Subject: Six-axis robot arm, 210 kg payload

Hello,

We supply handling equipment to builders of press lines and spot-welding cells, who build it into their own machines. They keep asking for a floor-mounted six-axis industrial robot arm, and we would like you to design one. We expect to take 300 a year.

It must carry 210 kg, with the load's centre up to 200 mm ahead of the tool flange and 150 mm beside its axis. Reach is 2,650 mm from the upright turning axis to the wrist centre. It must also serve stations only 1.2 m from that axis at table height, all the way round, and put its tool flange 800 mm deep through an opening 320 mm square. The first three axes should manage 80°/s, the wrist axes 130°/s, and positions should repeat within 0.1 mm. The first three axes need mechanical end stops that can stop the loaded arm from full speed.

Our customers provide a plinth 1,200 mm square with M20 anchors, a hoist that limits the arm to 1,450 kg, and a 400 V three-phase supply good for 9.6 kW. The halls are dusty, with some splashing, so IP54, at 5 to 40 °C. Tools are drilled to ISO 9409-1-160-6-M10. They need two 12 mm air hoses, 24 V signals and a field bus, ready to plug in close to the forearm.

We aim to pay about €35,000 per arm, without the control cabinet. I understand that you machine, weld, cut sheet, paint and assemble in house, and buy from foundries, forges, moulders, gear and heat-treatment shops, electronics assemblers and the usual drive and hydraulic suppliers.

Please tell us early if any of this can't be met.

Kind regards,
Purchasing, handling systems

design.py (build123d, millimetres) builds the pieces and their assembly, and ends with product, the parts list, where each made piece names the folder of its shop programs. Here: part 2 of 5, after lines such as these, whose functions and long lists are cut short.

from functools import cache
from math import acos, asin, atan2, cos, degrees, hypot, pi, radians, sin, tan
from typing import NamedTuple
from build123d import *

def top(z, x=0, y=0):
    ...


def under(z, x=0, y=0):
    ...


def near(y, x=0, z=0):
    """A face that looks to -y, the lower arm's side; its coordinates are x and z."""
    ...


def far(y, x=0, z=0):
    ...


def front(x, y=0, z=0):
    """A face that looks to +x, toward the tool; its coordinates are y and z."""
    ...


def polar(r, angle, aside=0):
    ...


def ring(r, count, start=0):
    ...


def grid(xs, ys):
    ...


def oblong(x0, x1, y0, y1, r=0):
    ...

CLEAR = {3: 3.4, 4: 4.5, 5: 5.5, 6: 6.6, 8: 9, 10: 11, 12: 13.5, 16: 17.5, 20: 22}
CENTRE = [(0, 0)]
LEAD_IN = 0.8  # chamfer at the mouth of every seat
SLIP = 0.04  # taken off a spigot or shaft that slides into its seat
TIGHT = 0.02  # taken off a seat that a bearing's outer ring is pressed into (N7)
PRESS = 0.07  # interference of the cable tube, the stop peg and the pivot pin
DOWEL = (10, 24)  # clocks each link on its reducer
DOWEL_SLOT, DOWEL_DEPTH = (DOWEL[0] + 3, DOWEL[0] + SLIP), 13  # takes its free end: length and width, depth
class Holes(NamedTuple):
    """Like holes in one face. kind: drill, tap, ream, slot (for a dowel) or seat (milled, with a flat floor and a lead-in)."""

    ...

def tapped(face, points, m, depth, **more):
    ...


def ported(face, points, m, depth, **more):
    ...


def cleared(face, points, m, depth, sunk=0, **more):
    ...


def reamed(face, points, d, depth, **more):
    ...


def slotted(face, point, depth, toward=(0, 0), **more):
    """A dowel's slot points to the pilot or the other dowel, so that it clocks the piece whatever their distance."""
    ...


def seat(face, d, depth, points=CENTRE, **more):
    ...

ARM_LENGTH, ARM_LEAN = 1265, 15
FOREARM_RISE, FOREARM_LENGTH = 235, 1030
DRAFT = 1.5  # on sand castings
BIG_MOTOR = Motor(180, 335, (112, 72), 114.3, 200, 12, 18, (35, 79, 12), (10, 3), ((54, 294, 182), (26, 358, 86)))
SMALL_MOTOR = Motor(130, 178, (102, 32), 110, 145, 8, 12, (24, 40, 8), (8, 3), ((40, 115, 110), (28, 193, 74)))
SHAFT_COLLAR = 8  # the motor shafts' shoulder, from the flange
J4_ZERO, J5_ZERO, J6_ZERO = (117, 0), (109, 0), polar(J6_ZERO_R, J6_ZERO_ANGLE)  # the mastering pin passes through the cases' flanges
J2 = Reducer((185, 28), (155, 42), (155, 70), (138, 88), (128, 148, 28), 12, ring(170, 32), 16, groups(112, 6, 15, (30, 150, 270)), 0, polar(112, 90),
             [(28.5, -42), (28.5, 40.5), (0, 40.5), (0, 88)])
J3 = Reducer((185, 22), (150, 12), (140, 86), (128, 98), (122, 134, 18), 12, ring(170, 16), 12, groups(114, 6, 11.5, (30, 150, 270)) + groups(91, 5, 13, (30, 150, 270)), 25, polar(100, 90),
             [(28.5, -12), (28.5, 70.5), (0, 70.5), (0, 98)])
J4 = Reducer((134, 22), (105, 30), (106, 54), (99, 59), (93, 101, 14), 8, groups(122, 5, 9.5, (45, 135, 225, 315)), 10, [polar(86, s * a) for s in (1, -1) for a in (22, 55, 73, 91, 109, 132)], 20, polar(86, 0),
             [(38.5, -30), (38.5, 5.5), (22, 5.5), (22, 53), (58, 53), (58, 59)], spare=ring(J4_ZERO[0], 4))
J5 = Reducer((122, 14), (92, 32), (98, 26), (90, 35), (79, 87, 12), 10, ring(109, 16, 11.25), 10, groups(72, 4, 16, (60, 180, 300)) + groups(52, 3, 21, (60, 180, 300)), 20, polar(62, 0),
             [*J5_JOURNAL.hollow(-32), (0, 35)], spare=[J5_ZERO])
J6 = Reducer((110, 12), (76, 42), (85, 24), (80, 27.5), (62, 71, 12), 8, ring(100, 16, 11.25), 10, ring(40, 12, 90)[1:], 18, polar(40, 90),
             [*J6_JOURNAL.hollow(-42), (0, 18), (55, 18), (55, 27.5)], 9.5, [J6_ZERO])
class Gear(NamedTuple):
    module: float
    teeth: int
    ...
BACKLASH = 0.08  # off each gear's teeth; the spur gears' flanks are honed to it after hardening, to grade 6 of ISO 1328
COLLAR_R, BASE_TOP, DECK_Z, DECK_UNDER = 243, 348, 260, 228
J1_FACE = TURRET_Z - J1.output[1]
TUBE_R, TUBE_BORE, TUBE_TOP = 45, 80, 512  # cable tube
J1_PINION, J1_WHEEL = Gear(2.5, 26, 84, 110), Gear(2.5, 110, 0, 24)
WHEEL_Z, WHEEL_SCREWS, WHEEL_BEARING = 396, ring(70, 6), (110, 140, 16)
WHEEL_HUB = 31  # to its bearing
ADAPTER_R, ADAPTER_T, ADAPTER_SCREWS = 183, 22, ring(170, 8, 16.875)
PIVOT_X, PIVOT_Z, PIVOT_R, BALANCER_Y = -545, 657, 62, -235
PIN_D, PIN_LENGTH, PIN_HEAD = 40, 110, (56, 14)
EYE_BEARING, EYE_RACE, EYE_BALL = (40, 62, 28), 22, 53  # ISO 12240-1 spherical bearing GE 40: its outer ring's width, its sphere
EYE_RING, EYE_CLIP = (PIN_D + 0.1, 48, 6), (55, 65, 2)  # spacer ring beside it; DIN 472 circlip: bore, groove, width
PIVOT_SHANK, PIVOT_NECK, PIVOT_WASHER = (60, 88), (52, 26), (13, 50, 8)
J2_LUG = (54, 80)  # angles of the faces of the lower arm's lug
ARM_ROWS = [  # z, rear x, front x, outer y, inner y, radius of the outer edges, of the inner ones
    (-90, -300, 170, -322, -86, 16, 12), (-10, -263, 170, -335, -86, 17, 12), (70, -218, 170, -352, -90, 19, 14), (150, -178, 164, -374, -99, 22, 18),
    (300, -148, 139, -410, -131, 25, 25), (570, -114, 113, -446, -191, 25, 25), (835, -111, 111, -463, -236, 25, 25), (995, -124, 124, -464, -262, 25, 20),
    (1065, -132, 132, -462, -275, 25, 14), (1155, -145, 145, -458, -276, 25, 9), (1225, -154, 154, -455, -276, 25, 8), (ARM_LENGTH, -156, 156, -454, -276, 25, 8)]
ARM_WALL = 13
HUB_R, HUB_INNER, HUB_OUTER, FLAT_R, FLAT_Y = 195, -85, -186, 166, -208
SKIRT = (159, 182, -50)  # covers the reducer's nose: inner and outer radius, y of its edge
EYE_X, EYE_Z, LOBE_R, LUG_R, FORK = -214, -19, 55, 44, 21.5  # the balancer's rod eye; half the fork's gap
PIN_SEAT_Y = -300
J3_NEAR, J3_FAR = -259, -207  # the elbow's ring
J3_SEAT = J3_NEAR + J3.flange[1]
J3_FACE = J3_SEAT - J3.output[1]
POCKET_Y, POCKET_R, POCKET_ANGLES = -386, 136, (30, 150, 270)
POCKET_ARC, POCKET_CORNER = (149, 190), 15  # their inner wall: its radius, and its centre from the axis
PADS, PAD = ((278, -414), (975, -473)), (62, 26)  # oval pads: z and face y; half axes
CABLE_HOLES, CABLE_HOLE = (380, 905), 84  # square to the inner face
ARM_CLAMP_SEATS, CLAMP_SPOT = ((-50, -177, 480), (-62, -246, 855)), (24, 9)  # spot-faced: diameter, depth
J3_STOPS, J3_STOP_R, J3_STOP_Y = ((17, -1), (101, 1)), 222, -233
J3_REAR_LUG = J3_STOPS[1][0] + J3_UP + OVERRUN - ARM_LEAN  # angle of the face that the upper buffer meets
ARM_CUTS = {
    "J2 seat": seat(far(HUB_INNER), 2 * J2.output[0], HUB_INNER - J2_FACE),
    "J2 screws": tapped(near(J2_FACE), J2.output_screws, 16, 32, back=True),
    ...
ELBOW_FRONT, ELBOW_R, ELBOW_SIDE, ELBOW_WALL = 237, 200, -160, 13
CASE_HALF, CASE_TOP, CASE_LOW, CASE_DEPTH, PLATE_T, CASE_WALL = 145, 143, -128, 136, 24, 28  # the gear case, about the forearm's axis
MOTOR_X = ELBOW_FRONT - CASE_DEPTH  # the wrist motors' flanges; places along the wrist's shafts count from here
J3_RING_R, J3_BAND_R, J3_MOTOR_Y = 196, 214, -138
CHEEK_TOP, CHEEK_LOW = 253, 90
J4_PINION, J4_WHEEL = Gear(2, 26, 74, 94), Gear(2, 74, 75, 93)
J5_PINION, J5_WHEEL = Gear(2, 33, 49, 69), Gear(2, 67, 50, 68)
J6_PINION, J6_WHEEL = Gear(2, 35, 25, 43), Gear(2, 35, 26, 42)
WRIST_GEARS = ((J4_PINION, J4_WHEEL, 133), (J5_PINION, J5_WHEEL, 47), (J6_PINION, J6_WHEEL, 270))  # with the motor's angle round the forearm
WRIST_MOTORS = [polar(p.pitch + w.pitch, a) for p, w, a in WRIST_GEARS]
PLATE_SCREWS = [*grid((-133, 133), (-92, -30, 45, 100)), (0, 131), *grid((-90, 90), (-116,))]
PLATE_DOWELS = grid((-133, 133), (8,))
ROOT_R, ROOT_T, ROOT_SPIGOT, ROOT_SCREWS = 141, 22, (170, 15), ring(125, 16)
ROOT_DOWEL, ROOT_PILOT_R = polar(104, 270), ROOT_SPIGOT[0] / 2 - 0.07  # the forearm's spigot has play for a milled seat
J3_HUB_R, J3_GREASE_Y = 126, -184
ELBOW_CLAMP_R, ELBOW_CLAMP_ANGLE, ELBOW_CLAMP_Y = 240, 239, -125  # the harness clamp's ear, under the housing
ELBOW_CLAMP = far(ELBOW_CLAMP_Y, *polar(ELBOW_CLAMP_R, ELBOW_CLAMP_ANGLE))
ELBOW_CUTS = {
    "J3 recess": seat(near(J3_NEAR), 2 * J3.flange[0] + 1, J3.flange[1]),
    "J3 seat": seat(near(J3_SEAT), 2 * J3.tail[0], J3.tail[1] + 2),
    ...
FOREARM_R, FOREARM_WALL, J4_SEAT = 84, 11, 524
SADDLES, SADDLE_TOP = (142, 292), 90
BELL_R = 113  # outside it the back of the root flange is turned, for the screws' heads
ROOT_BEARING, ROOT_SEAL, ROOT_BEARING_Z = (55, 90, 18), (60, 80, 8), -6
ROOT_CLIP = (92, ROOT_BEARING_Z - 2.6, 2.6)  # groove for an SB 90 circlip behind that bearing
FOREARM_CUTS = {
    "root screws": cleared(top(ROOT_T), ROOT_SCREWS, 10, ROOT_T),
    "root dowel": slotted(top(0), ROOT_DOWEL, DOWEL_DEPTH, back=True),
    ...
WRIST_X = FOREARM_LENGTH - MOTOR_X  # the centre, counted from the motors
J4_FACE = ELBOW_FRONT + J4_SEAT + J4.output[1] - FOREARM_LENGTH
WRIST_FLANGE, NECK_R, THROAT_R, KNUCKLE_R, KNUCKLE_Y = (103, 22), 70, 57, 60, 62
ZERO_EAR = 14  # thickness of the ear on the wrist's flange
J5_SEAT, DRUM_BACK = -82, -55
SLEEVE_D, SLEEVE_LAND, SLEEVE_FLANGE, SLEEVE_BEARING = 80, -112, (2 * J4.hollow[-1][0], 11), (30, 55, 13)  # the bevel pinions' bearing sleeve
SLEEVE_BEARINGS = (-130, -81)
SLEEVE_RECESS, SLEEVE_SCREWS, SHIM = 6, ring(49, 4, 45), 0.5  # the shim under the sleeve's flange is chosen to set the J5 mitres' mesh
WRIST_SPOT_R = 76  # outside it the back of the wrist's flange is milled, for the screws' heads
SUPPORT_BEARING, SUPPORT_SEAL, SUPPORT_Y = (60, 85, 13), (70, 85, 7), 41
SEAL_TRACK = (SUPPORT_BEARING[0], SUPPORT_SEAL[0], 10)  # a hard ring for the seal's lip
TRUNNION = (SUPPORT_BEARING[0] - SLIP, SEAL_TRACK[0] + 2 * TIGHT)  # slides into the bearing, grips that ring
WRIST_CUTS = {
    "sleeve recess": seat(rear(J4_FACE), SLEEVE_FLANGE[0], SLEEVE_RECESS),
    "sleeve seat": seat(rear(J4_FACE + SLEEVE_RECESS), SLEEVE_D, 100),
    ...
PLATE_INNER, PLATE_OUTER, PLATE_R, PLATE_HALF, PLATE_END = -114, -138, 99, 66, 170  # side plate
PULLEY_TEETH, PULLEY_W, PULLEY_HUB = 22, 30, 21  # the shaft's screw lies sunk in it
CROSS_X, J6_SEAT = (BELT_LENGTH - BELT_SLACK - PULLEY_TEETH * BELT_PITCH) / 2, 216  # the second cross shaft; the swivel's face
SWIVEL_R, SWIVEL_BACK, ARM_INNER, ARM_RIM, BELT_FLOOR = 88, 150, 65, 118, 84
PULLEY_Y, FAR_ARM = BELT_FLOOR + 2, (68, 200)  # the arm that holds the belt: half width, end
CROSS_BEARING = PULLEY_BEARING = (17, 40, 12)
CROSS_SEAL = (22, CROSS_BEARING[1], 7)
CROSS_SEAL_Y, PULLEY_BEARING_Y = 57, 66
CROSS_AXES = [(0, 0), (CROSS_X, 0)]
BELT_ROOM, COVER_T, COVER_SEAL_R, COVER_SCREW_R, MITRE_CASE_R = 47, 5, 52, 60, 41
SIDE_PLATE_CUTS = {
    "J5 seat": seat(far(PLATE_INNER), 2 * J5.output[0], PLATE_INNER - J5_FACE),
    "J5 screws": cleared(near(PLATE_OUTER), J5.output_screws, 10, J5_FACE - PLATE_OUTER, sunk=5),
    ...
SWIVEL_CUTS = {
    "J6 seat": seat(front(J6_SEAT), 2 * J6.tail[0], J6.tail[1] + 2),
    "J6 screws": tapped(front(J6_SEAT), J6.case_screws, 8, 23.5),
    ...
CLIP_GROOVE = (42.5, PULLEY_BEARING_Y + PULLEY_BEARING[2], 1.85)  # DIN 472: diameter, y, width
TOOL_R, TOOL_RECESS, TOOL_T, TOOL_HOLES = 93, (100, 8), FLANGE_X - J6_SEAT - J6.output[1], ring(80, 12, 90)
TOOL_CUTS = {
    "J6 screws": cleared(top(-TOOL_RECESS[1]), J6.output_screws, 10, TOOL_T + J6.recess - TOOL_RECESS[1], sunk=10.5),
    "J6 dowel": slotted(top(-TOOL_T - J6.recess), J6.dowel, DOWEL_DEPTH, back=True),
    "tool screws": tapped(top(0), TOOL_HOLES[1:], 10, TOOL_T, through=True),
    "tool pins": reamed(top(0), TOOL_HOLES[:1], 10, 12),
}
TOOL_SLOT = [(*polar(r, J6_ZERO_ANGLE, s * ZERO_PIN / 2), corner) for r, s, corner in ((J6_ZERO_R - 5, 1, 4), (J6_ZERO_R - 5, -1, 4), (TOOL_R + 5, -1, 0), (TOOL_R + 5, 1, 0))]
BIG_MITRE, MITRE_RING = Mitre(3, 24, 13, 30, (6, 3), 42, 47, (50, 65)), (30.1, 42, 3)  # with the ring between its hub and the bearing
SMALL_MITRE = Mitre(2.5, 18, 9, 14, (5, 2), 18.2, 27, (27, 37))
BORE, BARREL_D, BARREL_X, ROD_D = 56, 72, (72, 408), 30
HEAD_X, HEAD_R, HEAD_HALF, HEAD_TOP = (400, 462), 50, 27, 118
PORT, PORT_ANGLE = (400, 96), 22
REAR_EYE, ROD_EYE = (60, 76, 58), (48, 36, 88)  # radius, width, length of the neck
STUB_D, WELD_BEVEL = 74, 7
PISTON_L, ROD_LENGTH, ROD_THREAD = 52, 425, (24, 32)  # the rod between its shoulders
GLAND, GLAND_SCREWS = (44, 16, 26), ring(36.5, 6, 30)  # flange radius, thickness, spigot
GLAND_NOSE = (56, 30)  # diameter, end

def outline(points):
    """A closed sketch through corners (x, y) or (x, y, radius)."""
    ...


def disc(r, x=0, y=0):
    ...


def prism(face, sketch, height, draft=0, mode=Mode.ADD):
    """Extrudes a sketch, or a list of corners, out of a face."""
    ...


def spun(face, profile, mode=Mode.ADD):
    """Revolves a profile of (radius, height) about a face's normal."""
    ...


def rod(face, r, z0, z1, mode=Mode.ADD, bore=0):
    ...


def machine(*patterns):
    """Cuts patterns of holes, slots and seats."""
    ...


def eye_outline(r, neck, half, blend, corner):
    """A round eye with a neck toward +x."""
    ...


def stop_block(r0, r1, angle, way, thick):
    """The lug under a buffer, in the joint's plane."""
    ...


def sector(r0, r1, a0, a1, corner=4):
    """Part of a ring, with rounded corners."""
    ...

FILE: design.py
def arm_row(z):
    """The arm's section at z, on smooth curves through the rows that never overshoot them."""
    rates = [[(v - u) / (b[0] - a[0]) for u, v in zip(a, b)] for a, b in zip(ARM_ROWS, ARM_ROWS[1:])]
    slopes = [rates[0], *([2 * p * q / (p + q) if p * q > 0 else 0 for p, q in zip(a, b)] for a, b in zip(rates, rates[1:])), [1] + [0] * 6]
    k = max(i for i, row in enumerate(ARM_ROWS[:-1]) if row[0] <= z)
    h = ARM_ROWS[k + 1][0] - ARM_ROWS[k][0]
    t = (z - ARM_ROWS[k][0]) / h
    return [(1 + 2 * t) * (1 - t) ** 2 * a + t * (1 - t) ** 2 * h * p + t * t * (3 - 2 * t) * b + t * t * (t - 1) * h * q for a, b, p, q in zip(ARM_ROWS[k], ARM_ROWS[k + 1], slopes[k], slopes[k + 1])]


def inner_face(z):
    """The arm's inner face at that height."""
    return Plane((0, arm_row(z)[4], z), (1, 0, 0), (0, 2, arm_row(z - 1)[4] - arm_row(z + 1)[4]))


def arm_corners(z, wall=0):
    """Both broad faces fall away from the parting at x = 0."""
    _, x0, x1, y0, y1, r0, r1 = arm_row(z)
    x0, x1, y0, y1, fall = x0 + wall, x1 - wall, y0 + wall, y1 - wall, tan(radians(1.2))
    if wall:
        y1, r0, r1 = min(y1, -136), 12, 12
    return [(0, y0), (x1, y0 + fall * x1, r0), (x1, y1 - fall * x1, r1), (0, y1), (x0, y1 + fall * x0, r1), (x0, y0 - fall * x0, r0)]


def arm_loft(z0, z1, wall=0, count=22):
    loft([top(z) * outline(arm_corners(z, wall)) for z in (z0 + (z1 - z0) * k / count for k in range(count + 1))])


def arm_reliefs(wall=0):
    """Clears the foot of the arm for the balancer's rod: an arch over the hub, and the fork's gap."""
    def arch(y, lip, crown):
        return near(y, 0, wall) * outline([(260, -200), (260, lip), (40, crown, 240), (-160, -14), (EYE_X, EYE_Z), (-330, EYE_Z + 14), (-330, -200)])

    with BuildPart(mode=Mode.PRIVATE) as cutter:
        loft([arch(-420, 54, 90), arch(FLAT_Y + wall, -52, 82)], ruled=True)
        if not wall:
            rod(near(0, EYE_X, EYE_Z), LOBE_R, 200, 430, Mode.SUBTRACT)
    add(cutter.part, mode=Mode.SUBTRACT)
    prism(far(BALANCER_Y - FORK - wall), [(-340, 120), (-160 + wall, 120), (-160 + wall, -50, 60), (-196 + wall, -200), (-340, -200)], 200, mode=Mode.SUBTRACT)
    prism(far(FLAT_Y - 2), oblong(-340, 260, -wall, 200), 150, mode=Mode.SUBTRACT)


def hub_pocket(angle):
    """One of the three lens-shaped pockets in the elbow hub."""
    lens = disc(POCKET_R) & disc(POCKET_ARC[0], *polar(POCKET_ARC[1], angle))
    return lens.faces()[0].fillet_2d(POCKET_CORNER, [v for v in lens.vertices() if abs(v.X * sin(radians(angle)) - v.Y * cos(radians(angle))) > 50 and hypot(v.X, v.Y) > POCKET_R - 0.01])


@cache
def arm_skin():
    with BuildPart() as skin:
        arm_loft(ARM_ROWS[0][0], ARM_LENGTH)
        revolve(top(ARM_LENGTH) * outline(arm_corners(ARM_LENGTH)[:4]), Axis((0, 0, ARM_LENGTH), (0, -1, 0)), 180)
        arm_reliefs()
        spun(near(0), [(0, -SKIRT[2]), (SKIRT[1], -SKIRT[2], 2), (SKIRT[1], -HUB_INNER, 4), (HUB_R, -HUB_INNER, 3), (HUB_R, -HUB_OUTER, 4), (FLAT_R, -HUB_OUTER, 5), (FLAT_R, -FLAT_Y + 1, 6), (0, -FLAT_Y + 1)])
        prism(far(BALANCER_Y + FORK, EYE_X, EYE_Z), [(66, -LUG_R - 18), (66, LUG_R + 6), (-LUG_R, LUG_R, LUG_R - 4), (-LUG_R, -LUG_R, LUG_R - 4)], 58)  # the fork's inner cheek
        with BuildPart() as rib:  # in the arch, from the hub to the lobe
            prism(near(FLAT_Y + 4), [(-158, 80), (-112, 80), (-90, -6, 6), (-129, -46, 4), (-158, -40)], 80)
            prism(top(-60), [(-80, FLAT_Y + 6), (-98, -230, 14), (-135, -238, 50), (-162, -275), (-162, FLAT_Y + 6)], 150, mode=Mode.INTERSECT)
            prism(front(-170), [(FLAT_Y + 6, 90), (-290, 90), (-290, 20), (-228, -8), (FLAT_Y + 6, -58)], 100, mode=Mode.INTERSECT)
        prism(near(-37), sector(196, 240, *J2_LUG), 92)  # meets the J2 buffers, and runs on into the arm's wall
        prism(near(SKIRT[2] - 4), sector(172, 204, J2_LUG[0] + 1.5, J2_LUG[1] - 1.5), 70)  # roots that lug in the hub
        prism(near(-216, 0, ARM_LENGTH), [(*polar(202, -54), 4), (*polar(252, -54), 4), (*polar(262, -68), 8), (*polar(204, -72), 4)], 76)  # meets the lower J3 buffer
        rear_lug = [(*polar(r, J3_REAR_LUG + a), corner) for r, a, corner in ((202, 0, 4), (246, 0, 4), (246, 12, 30), (280, 39, 6), (208, 36, 6), (206, 18, 0))]
        prism(near(-216, 0, ARM_LENGTH), rear_lug, 104)  # meets the upper one
        prism(near(HUB_INNER - 6), [polar(185, -92), (*polar(218, -90), 6), (*polar(218, -80), 6), polar(185, -78)], 90)  # boss for the zero gauge
        for z, y in PADS:
            with BuildPart() as pad:
                prism(near(y + 20, 0, z), Face(Wire([Edge.make_ellipse(*PAD)])), 20)
                fillet(pad.edges().sort_by(Axis.Y)[0], 3)
    return skin.part


@cache
def arm_room():
    with BuildPart() as room:
        arm_loft(2, ARM_LENGTH - 112, ARM_WALL, 18)
        rod(near(0, 0, ARM_LENGTH), 157, 250, 480, Mode.SUBTRACT)
        arm_reliefs(ARM_WALL + 2)
        rod(near(0, EYE_X, EYE_Z), LOBE_R + 3, 200, 430, Mode.SUBTRACT)
        spun(near(0), [(0, -HUB_INNER - 6), (45, -HUB_INNER - 6), (45, 133), (154, 133, 10), (154, -FLAT_Y - ARM_WALL - 4, 10), (0, -FLAT_Y - ARM_WALL - 4)])
        for z in CABLE_HOLES:
            rod(inner_face(z), CABLE_HOLE / 2, -45, 20)
        for x, y, z in ARM_CLAMP_SEATS:
            spun(far(y, x, z), [(0, 0), (17, 0), (15, -24, 4), (0, -24)], Mode.SUBTRACT)
    return room.part


@cache
def arm_recesses():
    """What side cores form: the elbow hub's pockets, the cups for both reducers, and the pin's recess."""
    with BuildPart() as recesses:
        for angle in POCKET_ANGLES:
            prism(near(POCKET_Y, 0, ARM_LENGTH), hub_pocket(angle), 75)
        spun(far(0, 0, ARM_LENGTH), [(0, -430), (30, -430, 10), (32, J3_FACE + 6), (143, J3_FACE + 6, 2), (144, -270), (0, -270)])
        spun(near(0), [(0, -SKIRT[2] - 5), (SKIRT[0], -SKIRT[2] - 5), (SKIRT[0], -HUB_INNER, 2), (0, -HUB_INNER)])
        rod(near(0, EYE_X, EYE_Z), 38, -PIN_SEAT_Y, 350)
    return recesses.part


def make_lower_arm():
    with BuildPart() as arm:
        add(arm_skin())
        add(arm_room(), mode=Mode.SUBTRACT)
        add(arm_recesses(), mode=Mode.SUBTRACT)
        machine(*ARM_CUTS.values())
    return arm.part


def elbow_profile(inset):
    """The housing's belly, seen from the side."""
    r = ELBOW_R - inset
    return [(ELBOW_FRONT - inset, 120), (-r, 120), (-r, -r, r - 1), (r * tan(radians(16)), -r, r - 1), (ELBOW_FRONT - inset, -88 + 0.56 * inset)]


@cache
def elbow_skin():
    case = front(MOTOR_X + PLATE_T, 0, FOREARM_RISE)
    with BuildPart() as skin:
        prism(near(CASE_HALF), [(ELBOW_FRONT, 112), (MOTOR_X + PLATE_T, 112), (MOTOR_X + PLATE_T, 94), (-50, -ELBOW_R), *elbow_profile(0)[3:]], CASE_HALF - ELBOW_SIDE)
        prism(near(J3_MOTOR_Y - 4), [(ELBOW_FRONT - 5, 94), (-140, 94, 40), (-140, -110, 60), (-45, -ELBOW_R + 5), (50, -ELBOW_R + 5), (ELBOW_FRONT - 5, -80)], J3_MOTOR_Y - 4 - ELBOW_SIDE)
        prism(far(ELBOW_SIDE + 4), oblong(-92, 92, -92, 92, 22), J3_MOTOR_Y - ELBOW_SIDE - 4)
        prism(case, [(-CASE_HALF, CASE_LOW), (CASE_HALF, CASE_LOW), (CASE_HALF, CASE_TOP, 40), (-CASE_HALF, CASE_TOP, 40)], CASE_DEPTH - PLATE_T)
        with BuildPart() as rim:  # ribs round a sunk panel on top of the gear case
            prism(top(FOREARM_RISE + CASE_TOP - 2), [(129, -76, 5), (232, -76, 5), (232, -44, 5), (148, -44, 8), (148, 44, 8), (232, 44, 5), (232, 76, 5), (129, 76, 5)], 8)
            fillet(rim.edges().group_by(Axis.Z)[-1], 3)
        prism(near(-152), [(ELBOW_FRONT, CHEEK_LOW), (ELBOW_FRONT, CHEEK_TOP), (114, CHEEK_TOP, 6), (-20, 185), (-20, CHEEK_LOW)], -152 - J3_FAR)
        prism(near(-140), oblong(MOTOR_X + PLATE_T, ELBOW_FRONT, CHEEK_LOW, CHEEK_TOP), 14)
        spun(near(0), [(0, 150), (J3_HUB_R, 150), (J3_HUB_R, -J3_FAR, 10), (J3_RING_R, -J3_FAR, 2), (J3_RING_R, -J3_NEAR, 2), (0, -J3_NEAR)])
        for stop in J3_STOPS:
            prism(near(J3_FAR - 2), stop_block(188, 246, *stop, 24), J3_FAR - J3_NEAR - 3)
        prism(near(J3_FAR - 3), sector(190, J3_BAND_R, J3_STOPS[0][0] + 9, J3_STOPS[1][0] - 9), J3_FAR - J3_NEAR - 5)  # a band ties the two lugs together
        ear = [polar(150, J3_REAR_LUG + 12, s * 26) for s in (1, -1)] + [(*polar(J3_STOP_R + 14, J3_REAR_LUG + 12, s * 14), 12) for s in (-1, 1)]
        prism(near(J3_MOTOR_Y - 6), ear, J3_MOTOR_Y - 8 - ELBOW_SIDE)  # for the mastering pin
        ear = [polar(150, ELBOW_CLAMP_ANGLE, s * 34) for s in (1, -1)] + [(*polar(ELBOW_CLAMP_R + 20, ELBOW_CLAMP_ANGLE, s * 20), 18) for s in (-1, 1)]
        prism(near(J3_MOTOR_Y - 5), ear, J3_MOTOR_Y - 6 - ELBOW_SIDE)
        spun(ELBOW_CLAMP, [(0, -20), (17, -20), (15, 0, 2), (0, 0)])
        for x, z in ((22, 186), (112, 140)):  # gussets from the ring toward the forearm's root
            rib = Plane((x, 0, z), (cos(radians(24)), 0, sin(radians(24))), (-sin(radians(24)), 0, cos(radians(24))))
            prism(rib, [(0, J3_FAR + 2), (0, J3_NEAR + 3), (26, J3_NEAR + 3), (112, J3_FAR - 4), (112, J3_FAR + 2)], 24)
    return skin.part


@cache
def elbow_room():
    with BuildPart() as room:
        prism(near(CASE_HALF + 5), [(ELBOW_FRONT - ELBOW_WALL, 96, 12), (-150, 96), (-150, -ELBOW_R + ELBOW_WALL), *elbow_profile(ELBOW_WALL)[3:]], CASE_HALF + 5 - J3_MOTOR_Y)
        prism(front(MOTOR_X + PLATE_T - 5, 0, FOREARM_RISE), [(-121, -100, 30), (0, -118, 150), (121, -100, 30), (121, 120, 30), (-121, 120, 30)], CASE_DEPTH - PLATE_T - CASE_WALL + 5)
        rod(front(ELBOW_FRONT, 0, FOREARM_RISE), ROOT_SPIGOT[0] / 2 - 3, -CASE_WALL - 1, 5)
        prism(front(ELBOW_FRONT - ELBOW_WALL - 1), oblong(-46, 118, -52, 68, 10), ELBOW_WALL + 6)
        spun(near(0), [(0, -J3_MOTOR_Y - 5), (40, -J3_MOTOR_Y - 5), (40, 172), (106, 172, 10), (108, -J3_SEAT - J3.tail[1] - 2), (147, -J3_SEAT - J3.tail[1] - 2), (147, -J3_NEAR + 5), (0, -J3_NEAR + 5)])
        prism(near(-146), [(MOTOR_X + 10, 235, 8), (0, 178, 8), (0, 142, 8), (MOTOR_X + 10, 110, 8)], 42)  # lightens the cheek
        prism(top(CHEEK_LOW - 2), oblong(140, ELBOW_FRONT - 16, -191, -163, 8), 146)
    return room.part


def make_elbow_housing():
    with BuildPart() as elbow:
        add(elbow_skin())
        add(elbow_room(), mode=Mode.SUBTRACT)
        machine(*ELBOW_CUTS.values())
    return elbow.part


FOREARM_OUTSIDE = [(ROOT_PILOT_R - LEAD_IN, -ROOT_SPIGOT[1]), (ROOT_PILOT_R, LEAD_IN - ROOT_SPIGOT[1]), (ROOT_PILOT_R, 0), (ROOT_R - 1, 0), (ROOT_R, 1), (ROOT_R, ROOT_T),
                   (BELL_R + 2, ROOT_T), (BELL_R + 2, ROOT_T + 3), (BELL_R, ROOT_T + 3), (111, 38, 40), (FOREARM_R, 92, 110), (FOREARM_R, 446, 22), (J4.flange[0], 462, 12), (J4.flange[0], J4_SEAT)]


@cache
def forearm_skin():
    with BuildPart() as skin:
        spun(top(0), [(0, -ROOT_SPIGOT[1]), *FOREARM_OUTSIDE, (0, J4_SEAT)])
        for z in SADDLES:
            with BuildPart() as saddle:
                prism(far(55, 0, z), oblong(-54, 54, -24, 24, 10), SADDLE_TOP - 55, 4)
                fillet(saddle.edges().group_by(Axis.Y)[-1], 3)
            fillet([e for e in skin.edges(Select.LAST) if all(abs(hypot(p.X, p.Y) - FOREARM_R) < 0.01 and abs(p.Z - z) < 25 for p in (e @ 0, e @ 0.5, e @ 1))], 4)
    return skin.part


@cache
def forearm_room():
    inside = FOREARM_R - FOREARM_WALL
    with BuildPart() as room:
        spun(top(0), [(0, -ROOT_SPIGOT[1] - 6), (34, -ROOT_SPIGOT[1] - 6), (34, 30), (92, 30, 8), (inside, 88, 110), (inside, 452, 26), (110, 472, 6), (110, 486, 4), (102, 494), (102, J4_SEAT + 6), (0, J4_SEAT + 6)])
    return room.part


FOREARM_BORES = [seat(under(-ROOT_SPIGOT[1]), ROOT_BEARING[1] - TIGHT, ROOT_SPIGOT[1] + ROOT_BEARING_Z + ROOT_BEARING[2]),
                 seat(under(ROOT_BEARING_Z + ROOT_BEARING[2]), ROOT_SEAL[1], ROOT_SEAL[2] + 3), seat(top(J4_SEAT), 2 * J4.tail[0], 36)]


def make_forearm():
    with BuildPart() as forearm:
        add(forearm_skin())
        add(forearm_room(), mode=Mode.SUBTRACT)
        machine(*FOREARM_BORES, *FOREARM_CUTS.values())
        rod(top(ROOT_CLIP[1]), ROOT_CLIP[0] / 2, 0, ROOT_CLIP[2], Mode.SUBTRACT)
    return forearm.part


@cache
def wrist_skin():
    face = J4_FACE + WRIST_FLANGE[1]
    with BuildPart() as skin:
        spun(front(0), [(0, J4_FACE), (WRIST_FLANGE[0], J4_FACE), (WRIST_FLANGE[0], face), (WRIST_SPOT_R, face), (WRIST_SPOT_R, face + 3), (NECK_R, face + 3, 5), (NECK_R - 2, -150, 80), (THROAT_R, -105, 80), (THROAT_R, 0), (0, 0)])
        spun(far(0), [(0, J5_SEAT), (J5.flange[0], J5_SEAT), (J5.flange[0], DRUM_BACK, 3), (104, DRUM_BACK + 3, 4), (98, -38, 6), (KNUCKLE_R, -38, 8), (KNUCKLE_R, KNUCKLE_Y, 3), (0, KNUCKLE_Y)])
        prism(front(J4_FACE), [(90, -24), (J4_ZERO[0] + 7, -9, 7), (J4_ZERO[0] + 7, 9, 7), (90, 24)], ZERO_EAR)
    return skin.part


@cache
def wrist_room():
    with BuildPart() as room:
        spun(front(0), [(0, J4_FACE - 5), (SLEEVE_D / 2 - 3, J4_FACE - 5), (SLEEVE_D / 2 - 3, -110), (40.5, -106), (40.5, -20), (0, -20)])
        spun(far(0), [(0, J5_SEAT - 5), (J5.tail[0] - 3, J5_SEAT - 5), (J5.tail[0] - 3, -51), (48, -51), (48, 30, 6), (38.5, 36), (38.5, KNUCKLE_Y + 5), (0, KNUCKLE_Y + 5)])
    return room.part


def make_wrist_body():
    with BuildPart() as wrist:
        add(wrist_skin())
        add(wrist_room(), mode=Mode.SUBTRACT)
        machine(*WRIST_CUTS.values())
    return wrist.part


def far_arm(r, end):
    return [(end, -r, 12), (end, r, 12), (-r, r, r), (-r, -r, r)]


@cache
def swivel_skin():
    with BuildPart() as skin:
        spun(front(0), [(0, SWIVEL_BACK), (SWIVEL_R, SWIVEL_BACK, 14), (SWIVEL_R, 190, 5), (J6.flange[0], 206), (J6.flange[0], J6_SEAT), (0, J6_SEAT)])
        spun(far(0, CROSS_X), [(0, -35), (MITRE_CASE_R, -35, 12), (MITRE_CASE_R, ARM_INNER + 2), (0, ARM_INNER + 2)])
        with BuildPart() as arm:
            prism(far(ARM_INNER), far_arm(*FAR_ARM), ARM_RIM - ARM_INNER)
            fillet(arm.edges().group_by(Axis.Y)[0], 6)
        (slip, grip), step = (d / 2 for d in TRUNNION), ARM_INNER - SEAL_TRACK[2]
        spun(far(0), [(0, SUPPORT_Y - 3), (slip - LEAD_IN, SUPPORT_Y - 3), (slip, SUPPORT_Y - 3 + LEAD_IN), (slip, step), (grip, step), (grip, ARM_INNER + 1), (0, ARM_INNER + 1)])
        with BuildPart() as pad:  # takes the side plate
            prism(top(-PLATE_HALF), [(127, -66, 6), (127, PLATE_INNER), (174, PLATE_INNER), (178, -92, 24), (202, -74), (202, -36), (153, -36), (153, -66, 6)], 2 * PLATE_HALF)
            fillet([e for e in pad.edges() if abs(e.center().Z) > PLATE_HALF - 1 and e.center().X > 175 and PLATE_INNER < e.center().Y < -75], 4)
        prism(near(-30), oblong(127, 160, -14, 14, 10), 38)
    return skin.part


@cache
def swivel_room():
    with BuildPart() as room:
        spun(front(0), [(0, CROSS_X), (30, CROSS_X), (30, 165), (J6.tail[0] - 8, 165, 4), (J6.tail[0] - 3, 176), (J6.tail[0] - 3, J6_SEAT + 5), (0, J6_SEAT + 5)])
        spun(far(0, CROSS_X), [(0, -26), (31, -26, 6), (31, SUPPORT_Y - 3, 2), (0, SUPPORT_Y - 3)])
        prism(far(BELT_FLOOR), belt_way(BELT_ROOM), ARM_RIM - BELT_FLOOR + 5)
    return room.part


def belt_way(r):
    return oblong(-r, CROSS_X + r, -r, r, r)


def make_swivel_housing():
    with BuildPart() as swivel:
        add(swivel_skin())
        add(swivel_room(), mode=Mode.SUBTRACT)
        machine(*SWIVEL_CUTS.values())
        for x, z in CROSS_AXES:
            rod(far(CLIP_GROOVE[1], x, z), CLIP_GROOVE[0] / 2, 0, CLIP_GROOVE[2], Mode.SUBTRACT)
        prism(far(ARM_RIM), outline(belt_way(COVER_SEAL_R + SEAL_GROOVE[1] / 2)) - outline(belt_way(COVER_SEAL_R - SEAL_GROOVE[1] / 2)), -SEAL_GROOVE[0], mode=Mode.SUBTRACT)
    return swivel.part


SIDE_PLATE = eye_outline(PLATE_R, PLATE_END, PLATE_HALF, 60, 8)

@cache
def side_plate_skin():
    with BuildPart() as skin:
        prism(near(PLATE_INNER), SIDE_PLATE, PLATE_INNER - PLATE_OUTER, DRAFT)
        fillet(skin.edges().group_by(Axis.Y)[0], 5)
        prism(top(-80), [(132, PLATE_OUTER - 2), (PLATE_END + 4, PLATE_OUTER - 2), (PLATE_END + 4, PLATE_OUTER + 13)], 160, mode=Mode.SUBTRACT)
        spun(near(PLATE_OUTER), [(PLATE_R - 8, 1), (PLATE_R - 5, -2), (200, -2), (200, 1)], Mode.SUBTRACT)  # the hub stands proud of the neck
    return skin.part


def make_side_plate():
    with BuildPart() as plate:
        add(side_plate_skin())
        machine(*SIDE_PLATE_CUTS.values())
    return plate.part


class Key(NamedTuple):
    """A parallel key on the +x side of a shaft."""

    shaft: float
    width: float
    over: float
    z0: float
    length: float
    sunk: float = 3
    square: int = 0  # the end, -1 or 1 along z, that is square and flush with the shaft's end

    @property
    def face(self):
        return front(self.shaft / 2 - self.sunk, 0, self.z0 + self.length / 2).rotated((180 * (self.square > 0), 0, 0))

    @property
    def shape(self):
        return [(x, y, 0 if self.square and y < 0 else r) for x, y, r in oblong(-self.width / 2, self.width / 2, -self.length / 2, self.length / 2, self.width / 2)]


class Turned(NamedTuple):
    """Steps are (diameter, from, to) along z; grooves outside and recesses inside are (diameter, from, width)."""

    outside: list
    inside: list = ()
    grooves: list = ()
    keys: list = ()
    holes: list = ()
    keyway: tuple = ()  # in the bore: width, depth
    gear: Gear = None
    chamfer: float = 0.5
    recesses: list = ()
    spline: Gear = None  # in the bore
    bevel: float = 0  # for a weld, outside on the first end

    def contour(self, way):
        """The outside (1) or inside (-1) as radius and z, with a lead-in on every edge that stands out."""
        steps, points = self.outside if way > 0 else self.inside, []
        for k, (d, z0, z1) in enumerate(steps):
            for z, other, along in ((z0, k - 1, 1), (z1, k + 1, -1)):
                rise = way * (d - steps[other][0]) / 2 if 0 <= other < len(steps) else 9
                c = round(min(self.chamfer, rise / 3), 1) if rise > 0 else 0
                if self.bevel and other < 0:
                    c = self.bevel if way > 0 else 0.3
                if 0 < rise < 0.15:  # a press fit begins with a long taper
                    points += [(d / 2, z + along * 3)]
                else:
                    points += [(d / 2 - way * c, z), (d / 2, z + along * c)][::along] if c else [(d / 2, z)]
        return points


def tooth_flank(module, teeth, heights):
    """Radius and half angle of an involute tooth, at heights in modules above the pitch circle."""
    pitch = module * teeth / 2
    base, involute = pitch * cos(radians(20)), lambda a: tan(a) - a
    half = (pi * module / 2 - BACKLASH) / 2 / pitch + involute(radians(20))
    return [(r, degrees(half - involute(acos(min(1, base / r))))) for r in (pitch + h * module for h in heights)]


def gear_outline(gear):
    (low, a0), (mid, a1), (tip, a2) = tooth_flank(gear.module, gear.teeth, (-0.85, 0.1, 1.1))
    root, edges = gear.pitch - 1.25 * gear.module, []
    foot, step = a0 + degrees(0.24 * gear.module / root), 360 / gear.teeth
    for a in (step * k for k in range(gear.teeth)):
        for s in (-1, 1):
            edges += [Edge.make_line(polar(root, a + s * foot), polar(low, a + s * a0)), Edge.make_three_point_arc(polar(low, a + s * a0), polar(mid, a + s * a1), polar(tip, a + s * a2))]
        edges += [Edge.make_line(polar(tip, a - a2), polar(tip, a + a2)), Edge.make_line(polar(root, a + foot), polar(root, a + step - foot))]
    return Wire(edges)


SPLINE_PLAY = 0.03  # on each flank


def spline_bore(spline):
    return 2 * spline.pitch - 1.5 * spline.module


def spline_socket(spline):
    """Corners of the broached hole that takes an involute spline."""
    flank = [(r, a + degrees(SPLINE_PLAY / r)) for r, a in tooth_flank(spline.module, spline.teeth, (-0.9, -0.2, 0.5, 1.2))]
    return [polar(r, 360 * k / spline.teeth + s * a) for k in range(spline.teeth) for s in (-1, 1) for r, a in flank[::-s]]


def keyway(bore, width, depth, z0, z1):
    prism(top(z0), oblong(0, bore / 2 + depth, -width / 2, width / 2), z1 - z0, mode=Mode.SUBTRACT)


def turned(piece):
    z0, z1 = piece.outside[0][1], piece.outside[-1][2]
    with BuildPart() as part:
        spun(top(0), [*piece.contour(1), *(piece.contour(-1)[::-1] or [(0, z1), (0, z0)])])
        for d, z, width in piece.grooves:
            rod(top(z), d, 0, width, Mode.SUBTRACT, d / 2)
        for d, z, width in piece.recesses:
            rod(top(z), d / 2, 0, width, Mode.SUBTRACT)
        if spline := piece.spline:
            prism(top(spline.z0), spline_socket(spline), spline.z1 - spline.z0, mode=Mode.SUBTRACT)
        if gear := piece.gear:
            prism(top(gear.z0), Face(Wire.make_circle(gear.tip + 2), [gear_outline(gear)]), gear.z1 - gear.z0, mode=Mode.SUBTRACT)
        if piece.keyway:
            keyway(piece.inside[0][0], *piece.keyway, z0, z1)
        for key in piece.keys:
            prism(key.face, key.shape, key.sunk + 1, mode=Mode.SUBTRACT)
        machine(*piece.holes)
    return part.part


KEY_PLAY, GEAR_FIT = 0.2, 0.03  # over a key; between a gear's bore and its shaft


def pinion(gear, motor, sleeve):
    return Turned([(sleeve, SHAFT_COLLAR, gear.z0), (2 * gear.tip, gear.z0, gear.z1)], [(motor.shaft[0], SHAFT_COLLAR, gear.z1)], keyway=(motor.key[0], motor.key[1] + KEY_PLAY), gear=gear)


def wheel(gear, key, hub=(), fit=GEAR_FIT):
    end = hub[1] if hub else gear.z1
    return Turned([(2 * gear.tip, gear.z0, gear.z1), *([(hub[0], gear.z1, end)] if hub else [])], [(key.shaft + fit, gear.z0, end)], keyway=(key.width, key.over + KEY_PLAY), gear=gear)


ROOT_Z, J4_INPUT_Z = CASE_DEPTH + ROOT_BEARING_Z, CASE_DEPTH + J4_SEAT - 36
INNER_BEARING, MIDDLE_BEARING, NEEDLES = (15, 32, 9), (30, 42, 7), (16, 22, 12)
INNER_D, MIDDLE_BORE = 17, 19  # the inner shaft would whirl at 4,100 rpm, and turns at 3,000 at most
OUTER_END, MIDDLE_END, INNER_END = 70, 45, PLATE_T - INNER_BEARING[2]
MIDDLE_Z = OUTER_END + 5  # the middle shaft's bearing lies in the outer shaft, between a shoulder and a snap ring
MIDDLE_SHOULDER, SNAP_GROOVE = MIDDLE_Z + MIDDLE_BEARING[2], (43.2, MIDDLE_Z - 1.6, 1.6)
# The wrist carries its two bevel pinions on a quill and a spindle of its own, and plugs onto the splined ends of the forearm's shafts. From the wrist's centre:
HUB_END, SPINDLE_END, QUILL_END, SPINDLE_BEARING_X, QUILL_TIP = -237, -210, -190, -180, -38
HUB_FLANGE, HUB_SCREWS = (55, 8), ring(22.5, 6)
MIDDLE_SPLINE = Gear(1, 27, WRIST_X + HUB_END + 2, WRIST_X + SPINDLE_END - 3)
SOCKET_DEPTH, RUN_OUT = 18, 12  # of the spindle's spline; the neck that the hob runs out in
INNER_SPLINE = Gear(0.8, 17, WRIST_X + SPINDLE_END, WRIST_X + SPINDLE_END + SOCKET_DEPTH - 0.5)
SHRUNK = 0.03  # the J6 gear is this tight on its shaft
END_PLAY, END_WASHER = 0.5, 2  # a shaft ends short of its gear's face, so that the washer clamps the gear
J5_HUB = MIDDLE_Z - END_PLAY  # backs the bearing between the middle and outer shafts
OUTER_KEYS = [Key(55, 10, 3, z, 32) for z in (82, J4_INPUT_Z + 4)]
MIDDLE_KEY, QUILL_KEY = Key(28, 6, 3, J5_WHEEL.z0 + 1, 16), Key(BIG_MITRE.bore, *BIG_MITRE.key, -BIG_MITRE.hub[1], 16)
INNER_KEY = Key(15, 5, 2, J6_WHEEL.z0 + 1, 14)
OUTER_CLIP, MIDDLE_CLIP, INNER_CLIP = (52, J4_WHEEL.z0 - 2, 2), (26.6, J5_WHEEL.z0 - 1.6, 1.6), (14.3, J6_WHEEL.z0 - 1.1, 1.1)  # DIN 471 grooves
SPINDLE_BEARING = (17, 35, 10)
MITRE_CLIP, SPINDLE_CLIP = (28.6, -BIG_MITRE.toe, 1.6), (16.2, SPINDLE_BEARING_X + SPINDLE_BEARING[2], 1.1)
SPINDLE_SHOULDER, SPINDLE_TIP, CROSS_ENDS = -SMALL_MITRE.hub[1] - SHIM, -SMALL_MITRE.toe - END_PLAY, (SMALL_MITRE.toe + END_PLAY, PULLEY_Y + PULLEY_HUB - END_PLAY)
SMALL_KEY = Key(SMALL_MITRE.bore, *SMALL_MITRE.key, CROSS_ENDS[0], 18, square=-1)  # as long as the hubs, whose end screws clamp them against the rated torque
SPINDLE_KEY = SMALL_KEY._replace(z0=SPINDLE_TIP - SMALL_KEY.length, square=1)
CROSS_KEYS = [SMALL_KEY, SMALL_KEY._replace(z0=CROSS_ENDS[1] - SMALL_KEY.length, square=1)]
WHEEL_PILOT = (160, 4)

J1_PINION_SIZES = pinion(J1_PINION, BIG_MOTOR, 54)
J4_PINION_SIZES, J5_PINION_SIZES, J6_PINION_SIZES = (pinion(gear, SMALL_MOTOR, 40) for gear, _, _ in WRIST_GEARS)
CENTRE_GEAR = Turned([(2 * J1_WHEEL.tip, 0, J1_WHEEL.z1), (118, J1_WHEEL.z1, WHEEL_HUB), (WHEEL_BEARING[0], WHEEL_HUB, WHEEL_HUB + WHEEL_BEARING[2])],
                     [(WHEEL_PILOT[0], 0, WHEEL_PILOT[1]), (96, WHEEL_PILOT[1], WHEEL_HUB + WHEEL_BEARING[2])], holes=[cleared(top(J1_WHEEL.z1), WHEEL_SCREWS, 8, J1_WHEEL.z1 - WHEEL_PILOT[1], sunk=9)], gear=J1_WHEEL)
J4_GEAR, J5_GEAR, J6_GEAR = wheel(J4_WHEEL, OUTER_KEYS[0], (68, ROOT_Z)), wheel(J5_WHEEL, MIDDLE_KEY, (33, J5_HUB)), wheel(J6_WHEEL, INNER_KEY, fit=-SHRUNK)
OUTER_SHAFT = Turned([(55, OUTER_END, ROOT_Z + ROOT_BEARING[2]), (ROOT_SEAL[0], ROOT_Z + ROOT_BEARING[2], J4_INPUT_Z), (55, J4_INPUT_Z, J4_INPUT_Z + 40)],
                     [(MIDDLE_BEARING[1] - TIGHT, OUTER_END, MIDDLE_SHOULDER), (38, MIDDLE_SHOULDER, J4_INPUT_Z + 40)], [OUTER_CLIP], OUTER_KEYS, recesses=[SNAP_GROOVE])
MIDDLE_NECK, INNER_NECK = MIDDLE_SPLINE.z0 - RUN_OUT, INNER_SPLINE.z0 - RUN_OUT
MIDDLE_SHAFT = Turned([(28, MIDDLE_END, J5_HUB), (30, J5_HUB, MIDDLE_SHOULDER), (35, MIDDLE_SHOULDER, MIDDLE_NECK), (2 * MIDDLE_SPLINE.tip, MIDDLE_NECK, MIDDLE_SPLINE.z1)],
                      [(MIDDLE_BORE, MIDDLE_END, MIDDLE_SPLINE.z1)], [MIDDLE_CLIP, (24.2, MIDDLE_NECK, RUN_OUT)], [MIDDLE_KEY], gear=MIDDLE_SPLINE)
INNER_SHAFT = Turned([(15, INNER_END, J6_WHEEL.z1), (INNER_D, J6_WHEEL.z1, INNER_NECK), (2 * INNER_SPLINE.tip, INNER_NECK, INNER_SPLINE.z1)],
                     grooves=[INNER_CLIP, (11.4, INNER_NECK, RUN_OUT)], keys=[INNER_KEY], gear=INNER_SPLINE)
QUILL = Turned([(HUB_FLANGE[0], QUILL_END, SLEEVE_BEARINGS[0] - 25), (37, SLEEVE_BEARINGS[0] - 25, SLEEVE_BEARINGS[0]), (SLEEVE_BEARING[0], SLEEVE_BEARINGS[0], QUILL_TIP)],
               [(SPINDLE_BEARING[1], QUILL_END, SPINDLE_CLIP[1]), (30, SPINDLE_CLIP[1], SPINDLE_CLIP[1] + 4), (MIDDLE_BORE, SPINDLE_CLIP[1] + 4, QUILL_TIP - NEEDLES[2]), (NEEDLES[1] - TIGHT, QUILL_TIP - NEEDLES[2], QUILL_TIP)],
               [MITRE_CLIP], [QUILL_KEY], [tapped(under(QUILL_END), HUB_SCREWS, 4, 10)])
HUB_ROOM = 0.15  # more than bearing, quill and hub scatter together, so that the hub always seats on its flange
HUB_NOSE = SPINDLE_BEARING_X - HUB_ROOM  # shuts in the spindle's bearing
SPLINE_HUB = Turned([(37, HUB_END, QUILL_END - HUB_FLANGE[1]), (HUB_FLANGE[0], QUILL_END - HUB_FLANGE[1], QUILL_END), (SPINDLE_BEARING[1] - SLIP, QUILL_END, HUB_NOSE)],
                    [(30, HUB_END, HUB_END + 2), (spline_bore(MIDDLE_SPLINE), HUB_END + 2, SPINDLE_END), (30, SPINDLE_END, HUB_NOSE)],
                    holes=[cleared(under(QUILL_END - HUB_FLANGE[1]), HUB_SCREWS, 4, HUB_FLANGE[1])], chamfer=LEAD_IN, spline=MIDDLE_SPLINE._replace(z0=HUB_END, z1=SPINDLE_END + 1))
SPINDLE = Turned([(22, SPINDLE_END, SPINDLE_BEARING_X), (SPINDLE_BEARING[0], SPINDLE_BEARING_X, QUILL_TIP - 16), (NEEDLES[0], QUILL_TIP - 16, SPINDLE_SHOULDER), (SMALL_MITRE.bore, SPINDLE_SHOULDER, SPINDLE_TIP)],
                 grooves=[SPINDLE_CLIP], keys=[SPINDLE_KEY], spline=INNER_SPLINE._replace(z0=SPINDLE_END, z1=SPINDLE_END + SOCKET_DEPTH),
                 holes=[tapped(top(SPINDLE_TIP), CENTRE, 5, 13), Holes(under(SPINDLE_END), CENTRE, "drill", spline_bore(INNER_SPLINE), SOCKET_DEPTH + 5, sink=17)])
CROSS_SHAFT = Turned([(14, CROSS_ENDS[0], SMALL_MITRE.hub[1]), (17, SMALL_MITRE.hub[1], SUPPORT_Y + CROSS_BEARING[2]), (CROSS_SEAL[0], SUPPORT_Y + CROSS_BEARING[2], PULLEY_BEARING_Y),
                      (17, PULLEY_BEARING_Y, PULLEY_Y), (14, PULLEY_Y, CROSS_ENDS[1])], chamfer=LEAD_IN, keys=CROSS_KEYS, holes=[tapped(under(CROSS_ENDS[0]), CENTRE, 5, 13), tapped(top(CROSS_ENDS[1]), CENTRE, 5, 13)])
SLEEVE_ENDS = (J4_FACE + SLEEVE_RECESS - SHIM - SLEEVE_FLANGE[1], SLEEVE_BEARINGS[1] + SLEEVE_BEARING[2])
BEARING_SLEEVE = Turned([(SLEEVE_FLANGE[0] - SLIP, SLEEVE_ENDS[0], SLEEVE_ENDS[0] + SLEEVE_FLANGE[1]), (SLEEVE_D - SLIP, SLEEVE_ENDS[0] + SLEEVE_FLANGE[1], SLEEVE_LAND), (76, SLEEVE_LAND, SLEEVE_ENDS[1])],
                        [(58, SLEEVE_ENDS[0], SLEEVE_BEARINGS[0]), (SLEEVE_BEARING[1] - TIGHT, SLEEVE_BEARINGS[0], SLEEVE_BEARINGS[0] + SLEEVE_BEARING[2]), (49, SLEEVE_BEARINGS[0] + SLEEVE_BEARING[2], SLEEVE_BEARINGS[1]),
                         (SLEEVE_BEARING[1] - TIGHT, SLEEVE_BEARINGS[1], SLEEVE_ENDS[1])], holes=[cleared(under(SLEEVE_ENDS[0]), SLEEVE_SCREWS, 5, SLEEVE_FLANGE[1], sunk=5.5)])
SPACER_SPAN = (SLEEVE_BEARINGS[0] + SLEEVE_BEARING[2], SLEEVE_BEARINGS[1])
BEARING_SPACER = Turned([(36, *SPACER_SPAN)], [(SLEEVE_BEARING[0] + 0.2, *SPACER_SPAN)])
PINION_PLUG = Turned([(BIG_MOTOR.shaft[0] - 0.2, -24, 0), (46, 0, 4)], [(CLEAR[12], -24, -8), (20, -8, 4)])
CABLE_TUBE = Turned([(96, DECK_UNDER - 8, DECK_UNDER), (2 * TUBE_R + PRESS, DECK_UNDER, J1_FACE), (2 * TUBE_R - 0.1, J1_FACE, TUBE_TOP)], [(TUBE_BORE, DECK_UNDER - 8, TUBE_TOP)], chamfer=1)
TOOL_FLANGE = Turned([(2 * J6.hollow[-1][0] - SLIP, -TOOL_T - J6.recess, -TOOL_T), (2 * TOOL_R, -TOOL_T, 0)], [(30, -TOOL_T - J6.recess, -TOOL_RECESS[1]), (TOOL_RECESS[0], -TOOL_RECESS[1], 0)], holes=list(TOOL_CUTS.values()), chamfer=1)
PIN = Turned([(PIN_D - 0.03, -PIN_LENGTH, 0), (PIN_HEAD[0], 0, PIN_HEAD[1])], [(CLEAR[12], -PIN_LENGTH, 1), (20, 1, PIN_HEAD[1])], chamfer=0.8)
PIVOT_END = PIVOT_NECK[1] + EYE_BEARING[2] - END_PLAY
PIVOT_PIN = Turned([(PIVOT_SHANK[0] + PRESS, -PIVOT_SHANK[1], 0), (PIVOT_NECK[0], 0, PIVOT_NECK[1]), (PIN.outside[0][0], PIVOT_NECK[1], PIVOT_END)], holes=[tapped(top(PIVOT_END), CENTRE, 12, 26)], chamfer=1)
BARREL = Turned([(BARREL_D, *BARREL_X)], [(BORE, *BARREL_X)], holes=[tapped(near(-BARREL_D / 2, 0, BARREL_X[0] + 30), CENTRE, 6, 9, through=True)], chamfer=1.5, bevel=WELD_BEVEL)  # a breather vents the piston's back
SEAL_CORD, SEAL_GROOVE, BACK_UP = 3, (2.4, 4), 1.5
PISTON_SEAL, PISTON_GUIDES = (BORE - 11, 24, 4.2), [(BORE - 3.1, z, 4) for z in (8, 40)]  # grooves to ISO 7425-1 and ISO 10766
ROD_SEALS, WIPER = [(ROD_D + 11, z, 4.2) for z in (-11, 3)], (ROD_D + 8, 23, 4)  # two step seals in tandem to ISO 7425-2; ISO 6195
ROD_GUIDES, GLAND_SEAL = [(ROD_D + 3.1, z, 4) for z in (-22, 14)], (BORE - 2 * SEAL_GROOVE[0], -20, SEAL_GROOVE[1] + BACK_UP)
GUIDED = 0.4  # the guide rings keep piston and gland off the steel by half of this
PISTON = Turned([(BORE - GUIDED, 0, PISTON_L)], grooves=[PISTON_SEAL, *PISTON_GUIDES], chamfer=1,  # its thread is blind, so that no oil passes; two holes take a pin spanner
                holes=[tapped(top(PISTON_L), CENTRE, ROD_THREAD[0], ROD_THREAD[1] + 5), Holes(under(0), ring(19, 2), "drill", 6, 8)])
PISTON_ROD = Turned([(ROD_THREAD[0], -ROD_THREAD[1], 0), (ROD_D - 0.06, 0, ROD_LENGTH), (ROD_THREAD[0], ROD_LENGTH, ROD_LENGTH + ROD_THREAD[1])], grooves=[(20, -6, 6), (20, ROD_LENGTH, 6)], chamfer=1.5)
ROD_GLAND = Turned([(BORE - SLIP, -GLAND[2], 0), (2 * GLAND[0], 0, GLAND[1]), (GLAND_NOSE[0], GLAND[1], GLAND_NOSE[1])], [(ROD_D + GUIDED, -GLAND[2], GLAND_NOSE[1])], [GLAND_SEAL],
                   holes=[cleared(top(GLAND[1]), GLAND_SCREWS, 8, GLAND[1])], chamfer=1, recesses=[*ROD_GUIDES, *ROD_SEALS, WIPER])


def make_j1_pinion():
    return turned(J1_PINION_SIZES)


def make_j4_pinion():
    return turned(J4_PINION_SIZES)


def make_j5_pinion():
    return turned(J5_PINION_SIZES)


def make_j6_pinion():
    return turned(J6_PINION_SIZES)


def make_centre_gear():
    return turned(CENTRE_GEAR)


def make_j4_gear():
    return turned(J4_GEAR)


def make_j5_gear():
    return turned(J5_GEAR)


def make_j6_gear():
    return turned(J6_GEAR)


def make_outer_shaft():
    return turned(OUTER_SHAFT)


def make_middle_shaft():
    return turned(MIDDLE_SHAFT)


def make_inner_shaft():
    return turned(INNER_SHAFT)


def make_quill():
    return turned(QUILL)


def make_spline_hub():
    return turned(SPLINE_HUB)


def make_spindle():
    return turned(SPINDLE)


def make_cross_shaft():
    return turned(CROSS_SHAFT)


def make_bearing_sleeve():
    return turned(BEARING_SLEEVE)


def make_bearing_spacer():
    return turned(BEARING_SPACER)


def make_pinion_plug():
    return turned(PINION_PLUG)


def make_cable_tube():
    return turned(CABLE_TUBE)


def make_tool_flange():
    with BuildPart() as flange:
        add(turned(TOOL_FLANGE))
        prism(top(0), TOOL_SLOT, -TOOL_T, mode=Mode.SUBTRACT)
    return flange.part


def make_balancer_pin():
    return turned(PIN)


def make_pivot_pin():
    return turned(PIVOT_PIN)


def make_barrel():
    return turned(BARREL)


def make_piston():
    return turned(PISTON)


def make_piston_rod():
    return turned(PISTON_ROD)


def make_rod_gland():
    return turned(ROD_GLAND)


# ---------------------------------------------------------------- milled pieces
ADAPTER_SPIGOT, ADAPTER_SEAL = 6, 2 * J2.tail[0] + 4
ADAPTER_CUTS = {
    "motor seat": seat(top(ADAPTER_T), BIG_MOTOR.spigot, 6),
    "shaft way": seat(top(ADAPTER_T - 6), 66, ADAPTER_T - 6 + ADAPTER_SPIGOT),
    "motor screws": tapped(top(ADAPTER_T), BIG_MOTOR.screws, 12, 21),
    "turret screws": cleared(top(ADAPTER_T), ADAPTER_SCREWS, 10, ADAPTER_T, sunk=11),
    "filler": ported(top(ADAPTER_T), ring(125, 2, 90), 12, ADAPTER_T + ADAPTER_SPIGOT, through=True),
}


def make_motor_adapter():
    r = J2.tail[0] - SLIP / 2
    with BuildPart() as adapter:
        spun(top(0), [(0, -ADAPTER_SPIGOT), (r - LEAD_IN, -ADAPTER_SPIGOT), (r, LEAD_IN - ADAPTER_SPIGOT), (r, 0), (ADAPTER_R, 0), (ADAPTER_R, ADAPTER_T - LEAD_IN), (ADAPTER_R - LEAD_IN, ADAPTER_T), (0, ADAPTER_T)])
        spun(under(0), seal_groove(ADAPTER_SEAL), Mode.SUBTRACT)
        machine(*ADAPTER_CUTS.values())
    return adapter.part


MOTOR_PLATE = [(-128, -138, 6), (128, -138, 6), (150, -116, 6), (150, 126, 6), (128, 148, 6), (-128, 148, 6), (-150, 126, 6), (-150, -116, 6)]
MOTOR_PLATE_CUTS = {
    "motor seats": seat(top(0), SMALL_MOTOR.spigot, 6, WRIST_MOTORS, back=True),
    "pinion ways": seat(top(6), 88, PLATE_T - 6, WRIST_MOTORS, back=True),
    "motor screws": tapped(top(0), [(x + u, y + v) for x, y in WRIST_MOTORS for u, v in SMALL_MOTOR.screws], 8, 16, back=True),
    "case screws": cleared(top(0), PLATE_SCREWS, 8, PLATE_T, sunk=9, back=True),
    "dowel": reamed(top(PLATE_T), PLATE_DOWELS[:1], DOWEL[0], DOWEL_DEPTH),
    "dowel slot": slotted(top(PLATE_T), PLATE_DOWELS[1], DOWEL_DEPTH, PLATE_DOWELS[0]),
    "bearing seat": seat(top(PLATE_T), *INNER_BEARING[1:]),
    "shaft relief": seat(top(INNER_END), 24, 2),
}


def make_motor_plate():
    with BuildPart() as plate:
        prism(top(0), MOTOR_PLATE, PLATE_T)
        machine(*MOTOR_PLATE_CUTS.values())
    return plate.part


REAR_EYE_OUTLINE, ROD_EYE_OUTLINE = eye_outline(REAR_EYE[0], REAR_EYE[2], 41, 20, 0), eye_outline(ROD_EYE[0], ROD_EYE[2], 22, 20, 0)
BARREL_SPIGOT = 6
EYE_GROOVE = near(-EYE_RACE / 2)  # the bearing's outer ring lies between a shoulder and the circlip here


def eye_cuts(width):
    return {"bearing seat": seat(near(-width / 2), EYE_BEARING[1] - TIGHT, (width + EYE_RACE) / 2), "boss way": seat(far(width / 2), 56, (width - EYE_RACE) / 2)}


REAR_EYE_CUTS = eye_cuts(REAR_EYE[1])
ROD_EYE_CUTS = {**eye_cuts(ROD_EYE[1]), "rod thread": tapped(front(ROD_EYE[2]), CENTRE, ROD_THREAD[0], ROD_THREAD[1] + 5), "lock": tapped(far(ROD_EYE[1] / 2, ROD_EYE[2] - 14), CENTRE, 6, 8, through=True)}


def make_rear_eye():
    with BuildPart() as eye:
        prism(near(REAR_EYE[1] / 2), REAR_EYE_OUTLINE, REAR_EYE[1])
        r = BORE / 2 - 0.05
        spun(front(BARREL_X[0]), [(0, REAR_EYE[2] - BARREL_X[0]), (STUB_D / 2, REAR_EYE[2] - BARREL_X[0]), (STUB_D / 2, 0), (r, 0), (r, BARREL_SPIGOT - LEAD_IN), (r - LEAD_IN, BARREL_SPIGOT), (0, BARREL_SPIGOT)])
        machine(*REAR_EYE_CUTS.values())
        rod(EYE_GROOVE, EYE_CLIP[1] / 2, 0, EYE_CLIP[2], Mode.SUBTRACT)
    return eye.part


def make_rod_eye():
    with BuildPart() as eye:
        prism(near(ROD_EYE[1] / 2), ROD_EYE_OUTLINE, ROD_EYE[1])
        machine(*ROD_EYE_CUTS.values())
        rod(EYE_GROOVE, EYE_CLIP[1] / 2, 0, EYE_CLIP[2], Mode.SUBTRACT)
    return eye.part


def port_face(s):
    return Plane((PORT[0], 0, s * PORT[1]), (0, 1, 0), (-cos(radians(PORT_ANGLE)), 0, s * sin(radians(PORT_ANGLE))))


def on_port(z):
    return PORT[0] + (z - PORT[1]) * tan(radians(PORT_ANGLE))


OIL_X, GALLERY = 424, (62, 432)  # the oil ways open into a gallery, so that the piston's seal passes clear of their edges: diameter, end
HEAD_SIDE = [(HEAD_X[1], HEAD_TOP, 26), (on_port(HEAD_TOP), HEAD_TOP, 2), (on_port(74), 74, 3), (HEAD_X[0], 54, 12)]
HEAD_OUTLINE = [*HEAD_SIDE, *((x, -z, r) for x, z, r in HEAD_SIDE[::-1])]
HEAD_NECK = HEAD_R * 2 ** 0.5 - HEAD_HALF
HEAD_FRONT = [(HEAD_HALF, HEAD_TOP), (HEAD_HALF, HEAD_NECK, 14), (HEAD_R * 2 ** 0.5, 0, HEAD_R), (HEAD_HALF, -HEAD_NECK, 14), (HEAD_HALF, -HEAD_TOP)]
HEAD_FRONT += [(-y, -z, *r) for y, z, *r in HEAD_FRONT]
GAUGE_PORTS = grid((0,), (-76, 76))  # for the gauge and the pressure switch
